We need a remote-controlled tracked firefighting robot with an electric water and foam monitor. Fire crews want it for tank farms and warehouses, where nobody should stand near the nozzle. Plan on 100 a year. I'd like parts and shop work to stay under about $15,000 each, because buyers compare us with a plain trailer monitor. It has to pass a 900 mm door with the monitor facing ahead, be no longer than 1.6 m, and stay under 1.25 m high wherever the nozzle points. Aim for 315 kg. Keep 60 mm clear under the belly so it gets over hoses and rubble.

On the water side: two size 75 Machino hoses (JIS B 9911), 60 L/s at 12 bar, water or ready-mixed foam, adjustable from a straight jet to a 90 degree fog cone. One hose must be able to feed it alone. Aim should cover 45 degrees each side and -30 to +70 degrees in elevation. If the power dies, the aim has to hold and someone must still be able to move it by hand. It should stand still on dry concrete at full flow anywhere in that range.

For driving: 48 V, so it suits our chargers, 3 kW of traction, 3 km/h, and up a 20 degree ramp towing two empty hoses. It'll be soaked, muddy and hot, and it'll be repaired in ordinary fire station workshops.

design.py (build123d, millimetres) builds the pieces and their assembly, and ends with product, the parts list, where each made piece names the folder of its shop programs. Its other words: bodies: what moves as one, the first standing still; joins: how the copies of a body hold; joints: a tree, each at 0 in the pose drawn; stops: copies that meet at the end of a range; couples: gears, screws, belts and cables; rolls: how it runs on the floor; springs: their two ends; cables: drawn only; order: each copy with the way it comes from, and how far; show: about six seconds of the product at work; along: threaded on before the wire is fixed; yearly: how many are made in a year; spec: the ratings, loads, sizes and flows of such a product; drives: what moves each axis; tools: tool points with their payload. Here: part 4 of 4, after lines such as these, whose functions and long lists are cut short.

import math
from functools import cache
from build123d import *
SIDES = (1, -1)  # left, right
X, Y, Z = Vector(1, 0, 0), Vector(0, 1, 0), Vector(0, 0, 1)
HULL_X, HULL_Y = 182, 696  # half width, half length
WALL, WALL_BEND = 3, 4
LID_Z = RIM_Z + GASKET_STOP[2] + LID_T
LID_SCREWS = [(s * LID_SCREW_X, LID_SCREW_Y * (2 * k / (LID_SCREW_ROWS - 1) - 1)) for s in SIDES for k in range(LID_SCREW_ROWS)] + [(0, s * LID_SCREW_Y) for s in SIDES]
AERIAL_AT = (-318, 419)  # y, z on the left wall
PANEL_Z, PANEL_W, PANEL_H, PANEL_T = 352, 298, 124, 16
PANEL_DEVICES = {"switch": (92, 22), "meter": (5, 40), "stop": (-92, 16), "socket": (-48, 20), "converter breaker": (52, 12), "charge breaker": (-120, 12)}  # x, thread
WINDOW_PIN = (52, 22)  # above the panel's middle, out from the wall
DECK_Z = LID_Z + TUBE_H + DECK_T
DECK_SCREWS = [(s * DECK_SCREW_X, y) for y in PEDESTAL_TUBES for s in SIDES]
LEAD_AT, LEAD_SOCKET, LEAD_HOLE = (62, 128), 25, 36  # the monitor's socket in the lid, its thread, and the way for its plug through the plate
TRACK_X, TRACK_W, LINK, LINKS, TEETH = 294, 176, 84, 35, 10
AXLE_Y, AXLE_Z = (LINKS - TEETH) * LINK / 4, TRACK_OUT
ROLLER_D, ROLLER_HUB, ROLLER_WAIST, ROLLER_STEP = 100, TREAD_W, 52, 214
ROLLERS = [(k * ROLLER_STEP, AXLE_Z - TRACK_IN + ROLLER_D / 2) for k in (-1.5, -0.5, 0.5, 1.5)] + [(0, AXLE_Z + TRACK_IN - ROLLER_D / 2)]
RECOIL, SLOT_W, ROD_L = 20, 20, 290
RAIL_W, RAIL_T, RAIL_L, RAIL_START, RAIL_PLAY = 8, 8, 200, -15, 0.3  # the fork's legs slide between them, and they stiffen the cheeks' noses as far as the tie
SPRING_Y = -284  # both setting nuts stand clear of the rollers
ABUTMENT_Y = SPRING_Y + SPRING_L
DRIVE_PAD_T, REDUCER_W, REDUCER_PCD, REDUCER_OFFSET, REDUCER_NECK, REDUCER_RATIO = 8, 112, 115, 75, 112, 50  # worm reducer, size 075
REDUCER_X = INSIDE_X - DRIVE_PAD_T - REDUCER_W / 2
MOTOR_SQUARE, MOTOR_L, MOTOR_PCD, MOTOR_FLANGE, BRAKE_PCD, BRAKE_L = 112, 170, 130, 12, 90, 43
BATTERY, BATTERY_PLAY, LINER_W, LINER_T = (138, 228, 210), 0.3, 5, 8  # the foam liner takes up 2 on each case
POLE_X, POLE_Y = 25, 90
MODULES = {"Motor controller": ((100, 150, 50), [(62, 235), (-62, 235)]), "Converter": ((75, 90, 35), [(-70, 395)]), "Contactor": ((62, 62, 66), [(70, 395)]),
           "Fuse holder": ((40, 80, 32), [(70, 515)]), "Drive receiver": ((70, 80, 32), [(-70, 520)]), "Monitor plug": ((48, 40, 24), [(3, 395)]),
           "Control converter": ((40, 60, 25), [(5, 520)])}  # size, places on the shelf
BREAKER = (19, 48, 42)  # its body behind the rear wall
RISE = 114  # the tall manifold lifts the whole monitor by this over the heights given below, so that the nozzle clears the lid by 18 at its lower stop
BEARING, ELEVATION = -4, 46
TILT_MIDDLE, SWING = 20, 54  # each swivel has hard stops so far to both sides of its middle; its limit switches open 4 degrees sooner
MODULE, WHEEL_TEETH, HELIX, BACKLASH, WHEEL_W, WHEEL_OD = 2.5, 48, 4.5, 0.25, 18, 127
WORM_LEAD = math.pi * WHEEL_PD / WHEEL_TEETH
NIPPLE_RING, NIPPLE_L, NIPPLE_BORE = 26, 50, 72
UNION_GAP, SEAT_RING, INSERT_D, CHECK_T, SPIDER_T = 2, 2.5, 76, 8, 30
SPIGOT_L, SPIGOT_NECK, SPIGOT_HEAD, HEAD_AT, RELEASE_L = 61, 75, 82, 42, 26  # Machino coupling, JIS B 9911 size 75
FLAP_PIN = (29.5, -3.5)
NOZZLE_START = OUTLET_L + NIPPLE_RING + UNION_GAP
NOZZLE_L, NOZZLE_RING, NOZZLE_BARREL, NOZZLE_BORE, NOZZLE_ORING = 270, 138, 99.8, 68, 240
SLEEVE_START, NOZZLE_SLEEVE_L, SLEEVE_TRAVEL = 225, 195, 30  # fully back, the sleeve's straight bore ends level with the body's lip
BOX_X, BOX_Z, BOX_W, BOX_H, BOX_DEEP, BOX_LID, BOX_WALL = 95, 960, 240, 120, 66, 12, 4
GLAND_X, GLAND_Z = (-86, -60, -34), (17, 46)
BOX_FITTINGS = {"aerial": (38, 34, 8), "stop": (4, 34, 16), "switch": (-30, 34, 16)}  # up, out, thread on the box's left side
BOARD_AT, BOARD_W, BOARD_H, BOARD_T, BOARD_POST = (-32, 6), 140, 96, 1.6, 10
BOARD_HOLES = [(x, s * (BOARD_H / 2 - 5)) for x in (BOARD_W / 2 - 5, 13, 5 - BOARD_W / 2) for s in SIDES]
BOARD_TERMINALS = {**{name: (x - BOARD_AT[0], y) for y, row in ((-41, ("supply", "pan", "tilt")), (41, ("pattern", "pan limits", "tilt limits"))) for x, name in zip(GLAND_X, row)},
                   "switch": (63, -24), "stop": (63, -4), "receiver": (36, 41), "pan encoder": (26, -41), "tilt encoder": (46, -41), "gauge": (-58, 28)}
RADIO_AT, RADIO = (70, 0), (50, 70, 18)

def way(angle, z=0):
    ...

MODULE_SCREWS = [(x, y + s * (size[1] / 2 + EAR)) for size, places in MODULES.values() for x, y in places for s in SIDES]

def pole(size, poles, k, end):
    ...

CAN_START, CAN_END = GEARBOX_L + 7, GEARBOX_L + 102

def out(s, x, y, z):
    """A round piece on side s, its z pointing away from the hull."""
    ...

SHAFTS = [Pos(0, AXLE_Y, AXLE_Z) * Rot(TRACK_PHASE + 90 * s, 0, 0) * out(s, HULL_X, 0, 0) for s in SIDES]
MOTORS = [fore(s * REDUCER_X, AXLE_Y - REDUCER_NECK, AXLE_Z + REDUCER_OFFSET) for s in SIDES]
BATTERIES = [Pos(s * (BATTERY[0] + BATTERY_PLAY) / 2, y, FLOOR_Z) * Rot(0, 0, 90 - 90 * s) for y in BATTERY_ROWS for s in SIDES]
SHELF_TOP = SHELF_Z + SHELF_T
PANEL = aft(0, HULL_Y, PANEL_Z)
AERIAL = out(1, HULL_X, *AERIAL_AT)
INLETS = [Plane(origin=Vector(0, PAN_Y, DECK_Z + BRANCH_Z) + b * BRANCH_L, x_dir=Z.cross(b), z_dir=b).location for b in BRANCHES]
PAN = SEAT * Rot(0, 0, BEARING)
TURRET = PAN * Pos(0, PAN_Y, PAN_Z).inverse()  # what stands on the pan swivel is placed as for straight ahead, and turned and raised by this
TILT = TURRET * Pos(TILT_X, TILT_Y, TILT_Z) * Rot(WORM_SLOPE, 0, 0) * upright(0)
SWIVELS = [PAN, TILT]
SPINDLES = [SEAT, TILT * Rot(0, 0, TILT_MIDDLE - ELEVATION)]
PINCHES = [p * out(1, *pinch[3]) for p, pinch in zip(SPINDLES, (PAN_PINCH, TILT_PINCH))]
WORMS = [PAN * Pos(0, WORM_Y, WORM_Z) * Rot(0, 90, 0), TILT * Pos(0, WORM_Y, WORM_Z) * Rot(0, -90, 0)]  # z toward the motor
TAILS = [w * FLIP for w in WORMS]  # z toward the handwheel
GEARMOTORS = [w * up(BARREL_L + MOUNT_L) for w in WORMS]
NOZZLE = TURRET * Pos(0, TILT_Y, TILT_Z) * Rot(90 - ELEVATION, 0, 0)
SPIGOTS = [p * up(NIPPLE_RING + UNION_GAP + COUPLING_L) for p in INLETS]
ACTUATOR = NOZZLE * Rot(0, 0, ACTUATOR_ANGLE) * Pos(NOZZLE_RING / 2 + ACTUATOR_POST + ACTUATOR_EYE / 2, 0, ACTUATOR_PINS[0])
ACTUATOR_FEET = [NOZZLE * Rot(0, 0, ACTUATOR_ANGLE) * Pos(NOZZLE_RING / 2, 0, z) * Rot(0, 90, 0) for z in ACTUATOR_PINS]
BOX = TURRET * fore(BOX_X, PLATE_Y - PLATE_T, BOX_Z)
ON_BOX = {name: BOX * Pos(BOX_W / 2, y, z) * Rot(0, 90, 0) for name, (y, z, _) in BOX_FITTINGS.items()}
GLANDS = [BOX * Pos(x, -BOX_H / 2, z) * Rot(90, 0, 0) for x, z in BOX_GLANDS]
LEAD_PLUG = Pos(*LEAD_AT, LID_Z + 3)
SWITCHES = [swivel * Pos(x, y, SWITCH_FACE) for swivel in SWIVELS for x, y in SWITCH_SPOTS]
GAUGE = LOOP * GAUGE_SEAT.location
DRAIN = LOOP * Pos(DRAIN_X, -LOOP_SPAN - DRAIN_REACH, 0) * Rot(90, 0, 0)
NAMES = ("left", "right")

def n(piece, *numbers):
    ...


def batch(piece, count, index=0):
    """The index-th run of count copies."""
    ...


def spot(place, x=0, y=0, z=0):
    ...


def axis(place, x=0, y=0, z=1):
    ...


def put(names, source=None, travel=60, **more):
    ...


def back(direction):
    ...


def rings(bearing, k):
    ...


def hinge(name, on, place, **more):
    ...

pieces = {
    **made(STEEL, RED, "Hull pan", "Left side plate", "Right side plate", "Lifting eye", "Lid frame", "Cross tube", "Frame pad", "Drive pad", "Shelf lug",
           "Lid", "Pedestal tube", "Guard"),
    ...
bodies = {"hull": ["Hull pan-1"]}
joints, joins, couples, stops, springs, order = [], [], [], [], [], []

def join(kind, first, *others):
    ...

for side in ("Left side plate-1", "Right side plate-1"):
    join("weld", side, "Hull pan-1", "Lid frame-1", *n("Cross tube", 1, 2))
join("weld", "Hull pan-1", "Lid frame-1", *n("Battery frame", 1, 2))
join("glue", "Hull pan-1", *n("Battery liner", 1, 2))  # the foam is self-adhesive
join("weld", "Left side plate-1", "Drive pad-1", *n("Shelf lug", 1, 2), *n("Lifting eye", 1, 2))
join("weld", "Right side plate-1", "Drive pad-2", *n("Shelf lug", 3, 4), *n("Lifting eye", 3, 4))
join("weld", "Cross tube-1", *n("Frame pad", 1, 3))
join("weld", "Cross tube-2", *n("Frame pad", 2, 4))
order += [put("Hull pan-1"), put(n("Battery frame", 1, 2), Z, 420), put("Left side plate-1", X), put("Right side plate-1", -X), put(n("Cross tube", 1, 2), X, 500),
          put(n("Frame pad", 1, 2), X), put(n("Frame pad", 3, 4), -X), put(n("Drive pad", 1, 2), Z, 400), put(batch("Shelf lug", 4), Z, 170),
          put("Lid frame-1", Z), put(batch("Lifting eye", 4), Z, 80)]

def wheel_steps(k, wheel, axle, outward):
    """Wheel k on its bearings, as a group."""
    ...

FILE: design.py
for i, (s, side) in enumerate(zip(SIDES, NAMES)):
    k, o = i + 1, X * s
    one = lambda piece: f"{piece}-{k}"
    # Track drive
    bodies[f"{side} track"] = [*map(one, ("Output shaft", "Reducer wheel", "Reducer key", "Hub key", "Sprocket hub", "Hub plate", "Hub screw", "Sprocket")), *batch("Sprocket screw", 5, i), *batch("Drive bearing inner ring", 2, i)]
    bodies[f"{side} rotor"] = [*map(one, ("Drive rotor", "Reducer worm", "Brake disc"))]
    joints += [hinge(f"{side} track", "hull", out(1, s * TRACK_X, AXLE_Y, AXLE_Z)), hinge(f"{side} rotor", "hull", MOTORS[i])]
    couples += [{"follows": f"{side} rotor", "drive": f"{side} track", "ratio": REDUCER_RATIO, "between": [one("Reducer worm"), one("Reducer wheel")], "unit": True}]
    join("press", one("Output shaft"), *batch("Drive bearing inner ring", 2, i), one("Reducer key"), one("Hub key"))
    join("press", one("Bearing housing"), one("Lip seal"))
    order += [{"group": f"{side} drive", "steps": [put([*map(one, ("Reducer case", "Reducer wheel", "Reducer worm"))]), put([one("Drive motor"), one("Drive rotor")], -Y), put(batch("Motor screw", 4, i), -Y, 200),
                                                   put([one("Brake"), one("Brake disc")], -Y), put(batch("Brake screw", 3, i), -Y)]},
              {"group": f"{side} shaft", "steps": [put(one("Output shaft")), put(rings("Drive bearing", 2 * k - 1), -o, 160), put(rings("Drive bearing", 2 * k), o, 100)]},
              {"group": f"{side} bearing", "steps": [put(one("Bearing housing")), put(f"@{side} shaft", o, 220), put(one("Circlip"), o, 80), put(one("Lip seal"), o, 80), put(one("Housing O-ring"), -o, 140),
                                                     put([one("Reducer key"), one("Hub key")], axis(SHAFTS[i], 1, 0, 0), 30)]},
              put(f"@{side} bearing", o, 150), put(batch("Holding screw", 2, i), o),
              put(f"@{side} drive", path=[list(-o * (REDUCER_X - 12)), [0, 0, 75], [0, -700, 0], [0, 0, 340]]), put(batch("Bolt seal", 6, i), o), put(batch("Housing screw", 6, i), o)]
    # Track frame, MIG welded, with its rollers; the tie goes in after the rails under it
    tie = batch("Frame web", 2, 2)[i]
    for j, cheek in enumerate((one("Inner cheek"), one("Outer cheek"))):
        join("weld", cheek, one("Frame tube"), one("Abutment"), *batch("Frame web", 2, i), tie, *batch("Slide rail", 2, 2 * i + j))
    join("weld", one("Outer cheek"), *batch("Guard standoff", 4, i))
    frame = [put(one("Inner cheek")), put([one("Frame tube"), one("Abutment"), *batch("Frame web", 2, i), *batch("Slide rail", 2, 2 * i)], o), put(one("Outer cheek"), o),
             put(batch("Slide rail", 2, 2 * i + 1), -Y, RAIL_L + 30), put(tie, Z), put(batch("Guard standoff", 4, i), o)]
    rollers = []
    for j, (y, z) in enumerate(ROLLERS):
        w, name = len(ROLLERS) * i + j + 1, f"{side} roller {j + 1}"
        bodies[name] = [f"Roller-{w}", *batch("Wheel bearing outer ring", 2, w - 1)]
        joints.append(hinge(name, "hull", out(1, s * TRACK_X, y, z)))
        order.append(wheel_steps(w, f"Roller-{w}", f"Roller axle-{w}", o))
        rollers += [put(f"@wheel {w}", Z if z > AXLE_Z else -Z, 110), put(f"Roller screw-{2 * w - 1}", o), put(f"Roller screw-{2 * w}", -o)]
    # Idler in its sprung fork
    w = 2 * len(ROLLERS) + k
    nuts = batch("Tension nut", 2, i) + batch("Setting nut", 2, i)
    bodies[f"{side} fork"] = [*map(one, ("Fork yoke", "Tension rod", "Spring guide", "Idler axle")), *batch("Fork leg", 2, i), *nuts, *batch("Idler screw", 2, i), *batch("Axle spacer", 2, w - 1), *batch("Wheel bearing inner ring", 2, w - 1)]
    bodies[f"{side} idler"] = [one("Idler"), *batch("Wheel bearing outer ring", 2, w - 1)]
    joints += [{"name": f"{side} fork", "type": "slide", "on": "hull", "moves": f"{side} fork", "at": [s * TRACK_X, -AXLE_Y, AXLE_Z], "axis": [0, 1, 0], "range": [0, RECOIL]},
               hinge(f"{side} idler", f"{side} fork", out(1, s * TRACK_X, -AXLE_Y, AXLE_Z))]
    stops += [{"joint": f"{side} fork", "at": 0, "between": [nuts[3], one("Abutment")]}, {"joint": f"{side} fork", "at": RECOIL, "between": [one("Spring guide"), one("Abutment")]}]
    springs.append({"copy": one("Recoil spring"), "from": [f"{side} fork", [s * TRACK_X, SPRING_Y, AXLE_Z]], "to": ["hull", [s * TRACK_X, ABUTMENT_Y, AXLE_Z]]})
    couples.append({"follows": f"{side} idler", "drive": f"{side} track", "between": [one("Idler"), one("Sprocket")], "belt": one("Track")})
    join("weld", one("Fork yoke"), *batch("Fork leg", 2, i))
    order += [wheel_steps(w, one("Idler"), one("Idler axle"), o),
              {"group": f"{side} fork", "steps": [put(one("Fork yoke")), put(batch("Fork leg", 2, i), Z), put(one("Tension rod"), Y), put(nuts[0], -Y), put(nuts[1], Y, 280), put(nuts[2], Y, 220),
                                                  put(f"@wheel {w}", -Y, 170), put(f"Idler screw-{2 * k - 1}", o), put(f"Idler screw-{2 * k}", -o), put(one("Spring guide"), Y, 200), put(one("Recoil spring"), Y, 200)]},
              {"group": f"{side} frame", "steps": [*frame, put(f"@{side} fork", -Y, 470), put(nuts[3], path=[[0, 39, 0], [0, 0, 150]]), *rollers]},
              put(f"@{side} frame", o, 120), put(batch("Frame washer", 8, i), o, 130), put(batch("Frame screw", 8, i), o, 130),
              put(one("Sprocket hub"), o), put(one("Hub plate"), o), put(one("Hub screw"), o), put(one("Sprocket"), o), put(batch("Sprocket screw", 5, i), o),
              put(one("Track"), in_place="wound"),  # it is endless, and is levered on with the idler drawn back
              put(one("Guard"), o), put(batch("Guard screw", 4, i), o)]

# Electrics, lid and pedestal
for name in ("Main switch", "Charge meter", "Stop button", "Charge socket"):
    order += [put(f"{name}-1", Y), put(f"{name} nut-1", path=[[0, -50, 0], [0, -60, 0], [0, 0, 200]])]
bodies["window"] = ["Window cover-1", *n("Window knob", 1, 2)]
joints.append({"name": "window", "type": "hinge", "on": "hull", "moves": "window", "at": spot(PANEL, 0, *WINDOW_PIN), "axis": [1, 0, 0], "range": [0, 100], "holds_by": "hand"})  # its own knobs latch it shut
box_module_screws = n("Module screw", len(MODULE_SCREWS) + 1, len(MODULE_SCREWS) + 2)
order += [*[put(f"Breaker-{k}", path=[[0, -30, 0], [0, 0, 30], [0, -90, 0], [0, 0, 170]]) for k in (1, 2)], put(n("Breaker nut", 1, 2), Y), put("Aerial-1", X), put("Aerial nut-1", path=[[-80, 0, 0], [0, 0, 120]]),
          put(["Window frame-1", *bodies["window"]], Y), put(batch("Window screw", 4), Y), put(batch("Window nut", 4), path=[[0, -75, 0], [0, 0, 60], [0, -60, 0], [0, 0, 200]]),
          {"group": "shelf", "steps": [put("Shelf-1"), put([*n("Motor controller", 1, 2), "Converter-1", "Contactor-1", "Fuse holder-1", "Drive receiver-1", "Monitor plug-1", "Control converter-1"], Z), put(batch("Module screw", len(MODULE_SCREWS)), Z, 90)]},
          put("@shelf", path=[[0, 0, 4], [0, -680, 0], [0, 0, 200]]), put(batch("Shelf screw", 4), Z, 170),
          put("Battery liner-2", path=[[0, 0, 90], [0, -260, 0], [0, 0, 350]]), put("Battery liner-1", Z, 420),
          *[put(f"Battery-{k}", path=[[0, 0, 10], [0, 0, 70], [0, -260, 0], [0, 0, 350]]) for k in (3, 4)], put("Battery-1", Z, 420), put("Battery-2", Z, 420), put(batch("Battery rod", 4), Z, 420),
          put("Battery clamp-2", path=[[0, 0, 40], [0, -260, 0], [0, 0, 200]]), put("Battery clamp-1", Z, 220), put(batch("Battery nut", 4), Z, 200),
          put("Lid gasket-1", Z), put(batch("Gasket stop", len(LID_SCREWS + DECK_SCREWS)), Z),
          {"group": "lid", "steps": [put("Lid-1"), put(["Lead socket-1", *n("Vent", 1, 2)], Z), put(["Lead socket nut-1", *n("Vent nut", 1, 2)], -Z)]}, put("@lid", Z), put("Bilge plug-1", -Z),
          put(n("Pedestal tube", 1, 2), Z), put(n("Crush sleeve", 1, 3), X), put(n("Crush sleeve", 2, 4), -X),
          {"group": "deck", "steps": [put("Pedestal plate-1"), put(batch("Stud", 3), Z), put(batch("Stud nut", 3, 1), -Z)]}, put("@deck", Z), put(batch("Pedestal screw", 4), Z, 110),
          put(batch("Lid washer", len(LID_SCREWS)), Z), put(batch("Lid screw", len(LID_SCREWS)), Z)]

# Manifold with its inlets; the nipples are TIG welded.
inlet = [put("Manifold-1"), *[put(f"Nipple-{k}", axis(INLETS[k - 1])) for k in (1, 2)], put("Drain valve-1", -Z)]
join("weld", "Manifold-1", *n("Nipple", 1, 2))
for i, side in enumerate(NAMES):
    k, o = i + 1, axis(INLETS[i])
    bodies[f"{side} flap"] = [f"Check flap-{k}"]
    joints.append({"name": f"{side} flap", "type": "hinge", "on": "hull", "moves": f"{side} flap", "at": spot(INLETS[i], 0, FLAP_PIN[0], NIPPLE_L + SEAT_RING + FLAP_PIN[1]), "axis": axis(INLETS[i], 1, 0, 0), "range": [0, 55], "holds_by": "load"})
    inlet += [put(f"Union gasket-{k}", o), put([f"Check seat-{k}", f"Check flap-{k}"], o), put(f"Hose coupling-{k}", o), put(f"@{side} spigot", o)]
    bodies[f"{side} release"] = [f"Release ring-{k}"]
    joints.append({"name": f"{side} release", "type": "slide", "on": "hull", "moves": f"{side} release", "at": spot(SPIGOTS[i]), "axis": o, "range": [0, HEAD_AT - RELEASE_L], "holds_by": "hand"})
    stops += [{"joint": f"{side} release", "at": at, "between": [f"Release ring-{k}", f"{piece}-{k}"]} for at, piece in ((0, "Hose coupling"), (HEAD_AT - RELEASE_L, "Coupling spigot"))]
    order.append({"group": f"{side} spigot", "steps": [put(f"Coupling spigot-{k}"), put(f"Release ring-{k}", back(o))]})
order += [{"group": "manifold", "steps": inlet}, put("@manifold", Z), put(batch("Stud washer", 3), Z, 30), put(batch("Stud nut", 3), Z, 30)]

# Monitor: the worms' barrels are bored in the loose housings; then the waterway is TIG welded, and the spindles' seats are cut.
join("weld", "Riser-1", "Swivel housing-1", "Loop-1", "Handle post-1")
join("weld", "Loop-1", "Swivel housing-2")
join("weld", "Handle post-1", "Handle-1", "Box plate-1")
join("weld", "Outlet elbow-1", "Nipple-3")
left, ahead = Vector(axis(TURRET, *X)), Vector(axis(TURRET, *-Y))
monitor = [put("Riser-1"), put("Swivel housing-1", -Z), put("Loop-1", left), put("Swivel housing-2", -left), put("Handle post-1", Z), put("Handle-1", left, 200), put("Box plate-1", ahead)]
turret = [*[c for piece in ("Swivel housing", "Swivel O-ring", "Preload spring", "Retainer", "Stop screw", "Worm cap", "Worm seal", "Motor mount", "Grease nipple", "Gearmotor", "Bearing bolt", "Bearing washer", "Bearing nut") for c in batch(piece, 2)],
          *batch("Gland", len(GLANDS)), *box_module_screws,
          *batch("Swivel bearing outer ring", 4), *batch("Worm bearing outer ring", 4), *batch("Retainer screw", 12), *batch("Cap screw", 8), *batch("Mount screw", 8), *batch("Gearmotor screw", 8),
          *[c for piece in ("Limit switch", "Limit switch nut", "Box screw", "Box lid screw") for c in batch(piece, 4)], *batch("Board screw", len(BOARD_HOLES)),
          *[f"{piece}-1" for piece in ("Riser", "Loop", "Handle post", "Handle", "Box plate", "Shaft bearing", "Gauge", "Gauge dial", "Drain plug", "Control box", "Control box lid",
                                       "Monitor board", "Monitor receiver", "Box aerial", "Box stop button", "Box switch")]]
for i, (name, spindle, collar) in enumerate((("Pan", "Spindle-1", "Manifold-1"), ("Tilt", "Tilt spindle-1", "Outlet elbow-1"))):
    k, inward, motor, radial = i + 1, axis(SWIVELS[i]), axis(WORMS[i]), axis(SWIVELS[i], *-Y)
    a, b, mouth, tail = 2 * k - 1, 2 * k, back(inward), back(motor)
    one = lambda piece: f"{piece}-{k}"
    bodies[f"{name.lower()} worm"] = [one("Worm"), one("Wheel pin"), one("Gearmotor shaft"), f"{name} handwheel-1", *n("Worm bearing inner ring", a, b)]
    join("press", spindle, *n("Swivel bearing inner ring", a, b), one("Wheel key"))
    join("press", one("Worm"), *n("Worm bearing inner ring", a, b))
    join("press", one("Worm cap"), one("Worm seal"))
    join("press", collar, *n("Collar pin", a, b))
    join("clamp", collar, spindle)
    order += [{"group": f"{name} spindle", "steps": [put(spindle), put(rings("Swivel bearing", a), mouth), put(one("Wheel key"), axis(SPINDLES[i], *X), 20), put(one("Stop ring"), inward, 80), put(one("Worm wheel"), inward, 70),
                                                     put(rings("Swivel bearing", b), inward), put(one("Retainer"), mouth), put(one("Socket O-ring"), mouth)]},
              {"group": f"{name} cap", "steps": [put(one("Worm cap")), put(one("Worm seal"), motor, 20)]}]
    monitor += [put(one("Swivel O-ring"), mouth, 100), put(one("Preload spring"), mouth, 100), put(f"@{name} spindle", mouth, 100), put(batch("Retainer screw", 6, i), mouth), put(one("Stop screw"), radial, 30),
                put(one("Worm"), motor, 220, lead=WORM_LEAD, at=spot(WORMS[i])),
                put(rings("Worm bearing", a), motor), put(rings("Worm bearing", b), tail, 95), put(f"@{name} cap", tail, 80), put(batch("Cap screw", 4, i), tail, 25),
                put(one("Motor mount"), motor), put(batch("Mount screw", 4, i), motor), put([one("Gearmotor"), one("Gearmotor shaft")], motor), put(batch("Gearmotor screw", 4, i), motor, 125),
                put(batch("Limit switch", 2, i), mouth, 70), *[put(f"Limit switch nut-{a + j}", path=[axis(SWIVELS[i], 0, 0, 17), axis(SWIVELS[i], *(way(-90 + s * SWING) * 10)), axis(SWIVELS[i], 0, -90, 0)]) for j, s in enumerate(SIDES)],
                put(one("Grease nipple"), radial, 20)]
bodies["tilt worm"] += ["Shaft sleeve-1", "Tilt shaft-1", *n("Sleeve pin", 1, 2)]
join("press", "Worm-1", "Wheel pin-1")
join("press", "Worm-2", "Sleeve pin-1")
join("press", "Tilt shaft-1", "Sleeve pin-2", "Wheel pin-2")
over, tail, along = axis(TAILS[1], 0, 1, 0), axis(TAILS[1]), axis(NOZZLE)
monitor += [put("Pan handwheel-1", -left), put("Wheel pin-1", path=[axis(TURRET, 0, 36, 0), [0, 0, 26], list(-left * 130)]),
            put("Shaft sleeve-1", path=[axis(TAILS[1], z=16.5), axis(TAILS[1], 0, -250, 0)]),
            put("Shaft bearing-1", path=[list(ahead * 2), [0, 0, -200]]), put(n("Bearing bolt", 1, 2), ahead, 25), put(n("Bearing washer", 1, 2), -ahead, 15), put(n("Bearing nut", 1, 2), -ahead, 15),
            put("Tilt shaft-1", tail, 260), put(n("Sleeve pin", 1, 2), over, 30), put("Tilt handwheel-1", tail), put("Wheel pin-2", path=[axis(TAILS[1], 0, 45, 0), list(left * 32), axis(TAILS[1], z=90)]),
            put(["Gauge-1", "Gauge dial-1"], path=[axis(GAUGE, z=12.5), list(left * 140)]), put("Drain plug-1", axis(DRAIN)),
            put("@box", ahead), put(batch("Box screw", 4), -ahead, 20), put("@nozzle", -left), put(n("Collar pin", 3, 4), axis(SPINDLES[1], *-Y), 100), put("Tilt pinch screw-1", axis(PINCHES[1])), put("Limit bolt-2", axis(SPINDLES[1], *-Y), 20)]
order += [{"group": "box", "steps": [put("Control box-1"), put(batch("Gland", len(GLANDS)), -Z), put(["Monitor board-1", "Monitor receiver-1"], ahead, 70), put([*batch("Board screw", len(BOARD_HOLES)), *box_module_screws], ahead, 70),
                                     put(["Box aerial-1", "Box stop button-1", "Box switch-1"], left), put("Control box lid-1", ahead), put(batch("Box lid screw", 4), ahead)]},
          {"group": "stem", "steps": [put("Stem-1"), put("Spider-1", back(along)), put("Spider screw-1", back(along))]},
          {"group": "head", "steps": [put("Nozzle body-1"), put("@stem", back(along), 260), put("Baffle-1", along), put("Baffle screw-1", along), put("Nozzle O-ring-1", along), put("Nozzle sleeve-1", along, 180), put("Union gasket-3", back(along))]},
          {"group": "nozzle", "steps": [put("Outlet elbow-1"), put("Nipple-3", along), put("@head", along), put(n("Actuator spacer", 1, 2), axis(ACTUATOR_FEET[0])), put(["Actuator-1", "Actuator rod-1"], axis(ACTUATOR_FEET[0])),
                                        put(n("Actuator screw", 1, 2), axis(ACTUATOR_FEET[0]))]},
          {"group": "monitor", "steps": monitor}, put("@monitor", Z), put(n("Collar pin", 1, 2), Y, 110), put("Pan pinch screw-1", axis(PINCHES[0]), 80), put("Limit bolt-1", -Y, 20), put("Lead plug-1", path=[[0, 0, 68], [250, 0, 0]]),
          *[put([f"Remote base-{k}", f"Remote top-{k}"], Z) for k in (1, 2)]]
join("rests", "Lid-1", *n("Remote base", 1, 2))
bodies["turret"] = turret
bodies["nozzle"] = [*[f"{piece}-2" for piece in ("Wheel key", "Stop ring", "Worm wheel", "Socket O-ring", "Limit bolt")], "Nipple-3", "Union gasket-3", *n("Swivel bearing inner ring", 3, 4), *n("Collar pin", 3, 4),
                    *[f"{piece}-1" for piece in ("Tilt spindle", "Tilt pinch screw", "Outlet elbow", "Nozzle body", "Spider", "Stem", "Spider screw", "Baffle", "Baffle screw", "Nozzle O-ring", "Actuator", "Actuator spacer", "Actuator screw")]]
bodies["sleeve"] = ["Nozzle sleeve-1", "Actuator rod-1", "Actuator spacer-2", "Actuator screw-2"]
SWINGS = {"pan": [s * SWING - BEARING for s in (-1, 1)], "tilt": [TILT_MIDDLE + s * SWING - ELEVATION for s in (-1, 1)]}
joints += [{"name": "pan", "type": "hinge", "on": "hull", "moves": "turret", "at": spot(PAN), "axis": [0, 0, 1], "range": SWINGS["pan"]},
           {"name": "tilt", "type": "hinge", "on": "turret", "moves": "nozzle", "at": spot(TILT), "axis": list(-left), "range": SWINGS["tilt"]},
           {"name": "pattern", "type": "slide", "on": "nozzle", "moves": "sleeve", "at": spot(NOZZLE, z=SLEEVE_START), "axis": along, "range": [-SLEEVE_TRAVEL, 0]},
           hinge("pan worm", "turret", WORMS[0]), hinge("tilt worm", "turret", WORMS[1])]
stops += [{"joint": "pattern", "at": at, "between": ["Actuator rod-1", "Actuator-1"]} for at in (-SLEEVE_TRAVEL, 0)]
stops += [{"joint": name, "at": at, "between": [f"Stop ring-{k}", f"Stop screw-{k}"]} for k, (name, ends) in enumerate(SWINGS.items(), 1) for at in ends]
couples += [{"follows": "pan worm", "drive": "pan", "ratio": -WHEEL_TEETH, "between": ["Worm-1", "Worm wheel-1"]},
            {"follows": "tilt worm", "drive": "tilt", "ratio": WHEEL_TEETH, "between": ["Worm-2", "Worm wheel-2"]}]


def cable(d, finish, *runs):
    """Each run is a body and its corners; the cable is bent to a good three diameters there, and hangs free from run to run."""
    points = []
    for body, *corners in runs:
        corners = [Vector(c) for c in corners]
        ways = [(b - a).normalized() for a, b in zip(corners, corners[1:])]
        points.append((body, corners[0], ways[0]))
        for corner, a, b in zip(corners[1:], ways, ways[1:]):
            reach = 3.1 * d * math.tan(math.radians(a.get_angle(b)) / 2)
            points += [(body, corner - a * reach, a), (body, corner + b * reach, b)] if reach > 0.1 else []
        points.append((body, corners[-1], ways[-1]))
    return {"d": d, "finish": finish, "through": [[body, [round(v, 2) for v in p], [round(v, 4) for v in t]] for body, p, t in points]}


def arch(d, finish, start, end, z, *via):
    """From one terminal up to z, across and down onto another."""
    return cable(d, finish, ("hull", start, *[(p[0], p[1], z) for p in (tuple(start), *via, tuple(end))], end))

def to_panel(d, finish, start, device, deep, aside, z, *via):
    """From a terminal on the shelf to the back of a device in the rear wall."""
    x, y = PANEL_DEVICES[device][0] + aside, HULL_Y - deep
    return cable(d, finish, ("hull", start, *[(p[0], p[1], z) for p in (tuple(start), *via, (x, y - 4 * d))], (x, y - 4 * d, PANEL_Z), (x, y, PANEL_Z)))


def across_panel(d, finish, *ends):
    """From the back of one device in the rear wall to another's; each end is its name, depth and offset."""
    (x0, y0), (x1, y1) = [(PANEL_DEVICES[device][0] + aside, HULL_Y - deep) for device, deep, aside in ends]
    y = min(y0, y1) - 6 * d
    return cable(d, finish, ("hull", (x0, y0, PANEL_Z), (x0, y, PANEL_Z), (x1, y, PANEL_Z), (x1, y1, PANEL_Z)))


def terminal(module, poles, k, end, copy=0):
    size, places = MODULES[module]
    return Vector(*places[copy], SHELF_TOP) + pole(size, poles, k, end)


def post(battery, sign):
    return Vector(spot(BATTERIES[battery], POLE_X, sign * POLE_Y, BATTERY[2] + 8))


def into_box(name, z, aside=0):
    """The corners from height z under a gland to the board's terminal of that name."""
    x, y = BOARD_TERMINALS[name][0] + BOARD_AT[0] + aside, BOARD_TERMINALS[name][1] + BOARD_AT[1]
    if y < 0:
        return [spot(BOX, x, z - BOX_Z, GLAND_Z[0]), spot(BOX, x, y - 3, GLAND_Z[0])]
    return [spot(BOX, x, z - BOX_Z, GLAND_Z[1]), spot(BOX, x, y, GLAND_Z[1]), spot(BOX, x, y, BOARD_POST + 10)]


def on_board(name, z, aside=0):
    return spot(BOX, BOARD_TERMINALS[name][0] + BOARD_AT[0], BOARD_TERMINALS[name][1] + BOARD_AT[1] + aside, z)


def turned(*corners):
    return [spot(TURRET, *corner) for corner in corners]


# Rails; the pack stands at 52 V when full and 59 V on charge, and a short at the socket draws 1 kA, so fuse and breakers are 80 V dc parts.
#   48 V, 75 A: four batteries in series > fuse 125 A > main switch > contactor > both motor controllers (16 and 10 mm2).
#   48 V, 8 A: charge socket > breaker 10 A > fuse > batteries (1.5 mm2).
#   48 V, 8 A: main switch > breaker 10 A > converter, control converter and charge meter (2.5 mm2).
#   24 V, 12 A of 15: converter > monitor plug > lead socket on the lid > four-core lead (2.5 mm2) > the board's 15 A fuse > stop relay K1 (16 A) > bridges.
#   24 V, 0.6 A of 2: control converter > stop button > third core > box stop button > K1's coil, and fourth core > drive receiver > its fail-safe relay > contactor coil.
#   5 V, 0.05 A: the board's regulator > its controller, both encoders and the gauge.
# Consumers
#   Drive motors: three phases (6 mm2, 50 A peak) and a Hall cable from their controllers. Brakes: 24 V, 1 A from the controllers' brake outputs.
#   Controllers: speed and direction from the drive receiver, whose aerial stands in the left wall.
#   Stop buttons: either one drops K1 and the contactor, and the brakes close. The box's (J8) is reached without opening the window.
#   Pan and tilt gearmotors: MOSFET bridges with current shunts, on J2 and J3. They start on a ramp and are held to 5.5 A, which is 170 N m. Their encoders (J10, J11) share their leads.
#   Pattern actuator: U1, held to 1 A, on J4. Gauge: J12; its lead shares the actuator's gland.
#   Box switch (J7): it is in series with K1's coil; when it is off the bridges are open, so that the handwheels turn freely.
#   Limit switches: two-wire, on J5 and J6; each pair shares a gland with a two-hole insert. They stay open up to the hard stops, and zero the encoders at each start.
#   Monitor receiver: eight cores on J9, and a coaxial lead to the box aerial.
# The board's limits
#   It works the pan to 45 degrees each side and the tilt from -30 to 70; within 25 degrees of straight ahead the tilt ends at -20, so that the jet clears the lid.
#   The robot has no valve: the pump's operator gives the water and shuts it, and keeps to this pressure for the elevation, by remote or by handwheel.
#     degrees  -30  -15    0   10   20   30 and over
#     bar        5    6  6.5  7.5    9   12
#   On that line, at any pan, the weight's moment is 1.2 times the jet's or more, and the tracks need a friction of 0.5.
#   The board refuses DOWN past the line and raises the nozzle to it; with no signal from the gauge it stays at 30 degrees or over. With the power off the worms hold the aim.
PLUS, MINUS, SIGNAL, SHEATH = "red rubber", "black rubber", "grey plastic", "#d9d2c0 plastic"
FUSE_IN, FUSE_OUT = (terminal("Fuse holder", 1, 0, end) for end in (-1, 1))
LIVE, SWITCHED, COIL_PLUS, COIL_MINUS = (terminal("Contactor", 2, k, end) for k in (1, 0) for end in SIDES)
IN_PLUS, IN_MINUS, OUT_PLUS, OUT_MINUS = (terminal("Converter", 2, k, end) for end in (-1, 1) for k in (1, 0))
CONTROL_IN_PLUS, CONTROL_IN_MINUS, CONTROL_PLUS, CONTROL_MINUS = (terminal("Control converter", 2, k, end) for end in (-1, 1) for k in (1, 0))
FEED, GROUND, ARMED, RUN = (terminal("Monitor plug", 4, k, 1) for k in (1, 0, 2, 3))
LEAD, BREAKER_DEEP = terminal("Monitor plug", 4, 1, -1), WALL + BREAKER[2]
RETURN = terminal("Motor controller", 4, 0, 1, 1)
cables = [*[arch(9, MINUS, post(a, 1), post(b, -1), 340) for a, b in ((3, 1), (1, 0), (0, 2))],
          arch(9, PLUS, post(2, 1), FUSE_IN, 422, (130, 130), (130, 430)), arch(9, MINUS, post(3, -1), RETURN, 430, (-130, 130), (-130, 235)),
          to_panel(9, PLUS, FUSE_OUT, "switch", 50, -4.6, 412), to_panel(9, PLUS, LIVE, "switch", 50, 4.6, 445),
          arch(7, PLUS, SWITCHED, terminal("Motor controller", 4, 3, 1), 442), arch(7, PLUS, SWITCHED, terminal("Motor controller", 4, 1, 1, 1), 452),
          arch(7, MINUS, RETURN, terminal("Motor controller", 4, 2, 1), 440, (-60, 262), (40, 262)),
          across_panel(4, PLUS, ("switch", 50, 4.6), ("converter breaker", BREAKER_DEEP, 3)), to_panel(4, PLUS, IN_PLUS, "converter breaker", BREAKER_DEEP, -3, 434), arch(4, MINUS, RETURN, IN_MINUS, 418),
          arch(4, PLUS, OUT_PLUS, FEED, 406), arch(4, MINUS, OUT_MINUS, GROUND, 398), arch(2.5, PLUS, IN_PLUS, CONTROL_IN_PLUS, 414), arch(2.5, MINUS, IN_MINUS, CONTROL_IN_MINUS, 411),
          to_panel(2.5, PLUS, CONTROL_PLUS, "stop", 34, -3, 408), to_panel(2.5, PLUS, ARMED, "stop", 34, 3, 428), arch(2.5, MINUS, CONTROL_MINUS, GROUND, 390),
          arch(2.5, PLUS, RUN, terminal("Drive receiver", 3, 2, -1), 402), arch(2.5, MINUS, CONTROL_MINUS, terminal("Drive receiver", 3, 1, -1), 400),
          arch(2.5, PLUS, terminal("Drive receiver", 3, 0, 1), COIL_PLUS, 438), arch(2.5, MINUS, COIL_MINUS, CONTROL_MINUS, 424),
          *[arch(4, SIGNAL, terminal("Drive receiver", 3, 2 - i, 1), terminal("Motor controller", 4, 3 * i, 1, i), 410, (s * 8, 480), (s * 8, 340)) for i, s in enumerate(SIDES)],
          to_panel(4, PLUS, FUSE_OUT, "charge breaker", BREAKER_DEEP, -3, 398), across_panel(3, PLUS, ("charge breaker", BREAKER_DEEP, 3), ("socket", 20, 3)),
          to_panel(3, MINUS, RETURN, "socket", 20, -3, 415, (-122, 340), (-122, 580)),
          to_panel(2.5, PLUS, IN_PLUS, "meter", 24, 5, 404, (-20, 420)), to_panel(2.5, MINUS, IN_MINUS, "meter", 24, -5, 419, (-26, 420)),
          cable(3, MINUS, ("hull", spot(AERIAL, z=-12), (152, *AERIAL_AT), (152, 20, 404), (0, 110, 404), (0, 440, 394), terminal("Drive receiver", 3, 0, -1) + Z * 30, terminal("Drive receiver", 3, 0, -1)))]
for i, motor in enumerate(MOTORS):
    for k, finish in enumerate((PLUS, "blue rubber", "yellow rubber", SIGNAL)):  # three phases and the Hall sensors
        start, end = Vector(spot(motor, 11 * (k - 1.5), 62, MOTOR_L - 10)), terminal("Motor controller", 4, k, -1, i)
        cables.append(cable(5, finish, ("hull", start, (start.X, 116, start.Z), (end.X, 116, 415), (end.X, end.Y, 415), end)))
    start, end = Vector(spot(motor, 0, 34, MOTOR_L + BRAKE_L)), terminal("Motor controller", 4, 1 + i, 1, i)
    cables.append(cable(4, SIGNAL, ("hull", start, (start.X, 100, start.Z), (end.X, 100, 426), (end.X, end.Y, 426), end)))

COIL_AT, COIL_R, COIL_TOP, COIL_PITCH, COIL_TURNS = (-37, 150), 13, 722, 9, 8  # the spiral lead of the nozzle
coil = [["turret", spot(TURRET, *(Vector(*COIL_AT, COIL_TOP - COIL_PITCH * k / 4) + way(90 * k) * COIL_R)), axis(TURRET, *way(90 * k + 90, -COIL_PITCH / (2 * math.pi * COIL_R)).normalized())]
        for k in range(4 * COIL_TURNS + 3)]
down = cable(4, MINUS, ("turret", *into_box("pattern", 835, -2.2)[::-1], *turned((COIL_AT[0] + COIL_R, 124, 770), (COIL_AT[0] + COIL_R, 124, COIL_TOP + 3), (COIL_AT[0] + COIL_R, 140, COIL_TOP + 1))))
rise = cable(4, MINUS, ("nozzle", spot(NOZZLE, -76), spot(NOZZLE, -76, 0, 30), spot(ACTUATOR, 0, -35, -22), spot(ACTUATOR, 0, -35, 14)))
MOTOR_GLAND = CAN_END + 18
cables += [{**down, "through": down["through"] + coil + rise["through"]},
           cable(9, MINUS, ("hull", LEAD, (LEAD.X, LEAD.Y, 464), (-100, 300, 452), (-100, 190, 428), (*LEAD_AT, 428), (*LEAD_AT, LID_Z - 22))),  # with a loop, so that the lid can be lifted
           cable(9, MINUS, ("hull", spot(LEAD_PLUG, z=76), (*LEAD_AT, DECK_Z + RISE + 42), (84, 166, DECK_Z + RISE + 52)), ("turret", *turned((9, 160, 770), (9, 160, 810)), *into_box("supply", 850))),
           cable(7, MINUS, ("turret", spot(GEARMOTORS[0], z=MOTOR_GLAND), spot(GEARMOTORS[0], z=MOTOR_GLAND + 30), *turned((292, 280, 750), (170, 262, 745), (105, 178, 745), (35, 172, 760)), *into_box("pan", 850))),
           cable(7, MINUS, ("turret", spot(GEARMOTORS[1], z=MOTOR_GLAND), spot(GEARMOTORS[1], z=MOTOR_GLAND + 24), spot(GEARMOTORS[1], 52, 0, MOTOR_GLAND + 24), spot(GEARMOTORS[1], 52, 0, CAN_START + 30),
                            spot(GEARMOTORS[1], 50, 56, 10), spot(WORMS[1], 0, 58, -20), spot(WORMS[1], -20, 62, -85), *into_box("tilt", 852))),
           cable(3, MINUS, ("turret", spot(GAUGE, 30, 0, 12), spot(GAUGE, 30, 0, 0), *turned((150, 225, 935), (150, 213, 900), (140, 185, 880), (80, 135, 868)), into_box("pattern", 868, 2.2)[0],
                            spot(BOX, GLAND_X[0] + 2.2, 0, GLAND_Z[1]), on_board("gauge", GLAND_Z[1] - 8), on_board("gauge", BOARD_POST + 10))),
           cable(4, SHEATH, ("turret", spot(SWITCHES[0], z=63), spot(SWITCHES[0], z=80), *turned((55, 196, 800)), *into_box("pan limits", 820, 2.2))),
           cable(4, SHEATH, ("turret", spot(SWITCHES[1], z=63), spot(SWITCHES[1], z=97), *turned((-45, 176, 805), (0, 142, 820)), *into_box("pan limits", 828, -2.2))),
           cable(4, SHEATH, ("turret", spot(SWITCHES[2], z=63), spot(SWITCHES[2], z=83), *turned((154, 138, 700), (154, 138, 822)), *into_box("tilt limits", 822, -2.2))),
           cable(4, SHEATH, ("turret", spot(SWITCHES[3], z=63), spot(SWITCHES[3], z=90), *turned((161, 10, 597), (161, 95, 605), (161, 143, 660), (161, 143, 830)), *into_box("tilt limits", 830, 2.2))),
           *[cable(3, SIGNAL, ("turret", on_board(name, GLAND_Z[0] + 8, -6), on_board(name, 38, -6), on_board(f"{name} encoder", 38), on_board(f"{name} encoder", BOARD_POST + 10))) for name in ("pan", "tilt")],
           *[cable(2.5, PLUS, ("turret", on_board(name, 24, s * 2.5), on_board(name, 37, s * 2.5), spot(BOX, 50, BOX_FITTINGS[name][0] + s * 2.5, 37), spot(BOX, BOX_W / 2 - 20, BOX_FITTINGS[name][0] + s * 2.5, 37)))
             for name in ("switch", "stop") for s in SIDES],
           cable(5, SIGNAL, ("turret", on_board("receiver", BOARD_POST + 10), on_board("receiver", 54), *[spot(BOX * Pos(*RADIO_AT, BOARD_POST + z), *pole(RADIO, 2, 0, 1)) for z in (20, 0)])),
           cable(2, MINUS, ("turret", spot(ON_BOX["aerial"], z=-8), spot(ON_BOX["aerial"], z=-20), spot(BOX, BOX_W / 2 - 20, BOX_FITTINGS["aerial"][0], 52), *[spot(BOX * Pos(*RADIO_AT, BOARD_POST + z), *pole(RADIO, 2, 1, 1)) for z in (18, 0)]))]

ADVANCE = TEETH * LINK  # one turn of the sprockets
product = {
    "name": "Tracked firefighting robot",
    "yearly": 100,
    "pieces": pieces, "bodies": bodies, "joins": joins, "joints": joints, "stops": stops, "couples": couples, "springs": springs, "cables": cables, "order": order,
    "drives": [*[{"joint": f"{side} track", "by": [f"Drive motor-{k}", f"Drive rotor-{k}"], "rated": 165, "peak": 200, "speed": 360, "brake": True} for k, side in enumerate(NAMES, 1)],
               # 6.9 N m x 48 at 45%; the jet passes through both axes, so they work against seals, bearings and weight only
               *[{"joint": name, "by": [f"Gearmotor-{k}", f"Gearmotor shaft-{k}"], "rated": 149, "peak": 170, "speed": 12.5} for k, name in enumerate(("pan", "tilt"), 1)],
               {"joint": "pattern", "by": ["Actuator-1", "Actuator rod-1"], "rated": 500, "peak": 600, "speed": 5}],
    "tools": [{"on": "Nozzle body-1", "at": spot(NOZZLE, z=NOZZLE_START + NOZZLE_L), "payload_kg": 2}],  # the water in the nozzle; the jet's reaction stands under loads
    "rolls": {"along": [0, -1, 0], "wheels": []},
    "show": [{"move": {"roll": ADVANCE, **{f"{side} track": 360 for side in NAMES}, **{f"{side} roller {j + 1}": round(360 * ADVANCE / (math.pi * ROLLER_D)) for side in NAMES for j in range(len(ROLLERS))}}, "seconds": 1.6},
             {"move": {"pan": -40, "tilt": -35}, "seconds": 1.2}, {"move": {"pan": 40, "pattern": -SLEEVE_TRAVEL}, "seconds": 1.6},
             {"move": {"pan": 0, "tilt": 20, "pattern": 0}, "seconds": 1.4}],
    "spec": {"grams": 315000,
             "size": [None, 1400, 1190], "volts": 48, "watts": 3000,
             # The jet's reaction: as it stands, at its highest and its lowest under 12 bar, level under 6.5 bar, and at its lowest under 5 bar.
             "loads": [{"on": "Nozzle body-1", "newtons": 2900, "way": back(along), "at": spot(NOZZLE, z=NOZZLE_START + NOZZLE_L)},
                       *[{"on": "Outlet elbow-1", "newtons": force, "way": axis(TURRET * Rot(90 - elevation, 0, 0), z=-1), "at": spot(NOZZLE)} for force, elevation in ((2900, 70), (2900, 30), (1600, 0), (1200, -30))],
                       *[{"in": c, "bar": 12} for c in ("Manifold-1", "Riser-1", "Loop-1", "Outlet elbow-1")]],
             "flows": [{"of": "water", "bar": 12, "in": spot(INLETS[i], z=120), "out": spot(NOZZLE, z=SLEEVE_START + NOZZLE_SLEEVE_L - 10), "open": {f"{side} flap": 55}, "shut": {f"{side} flap": 0}} for i, side in enumerate(NAMES)]},
}
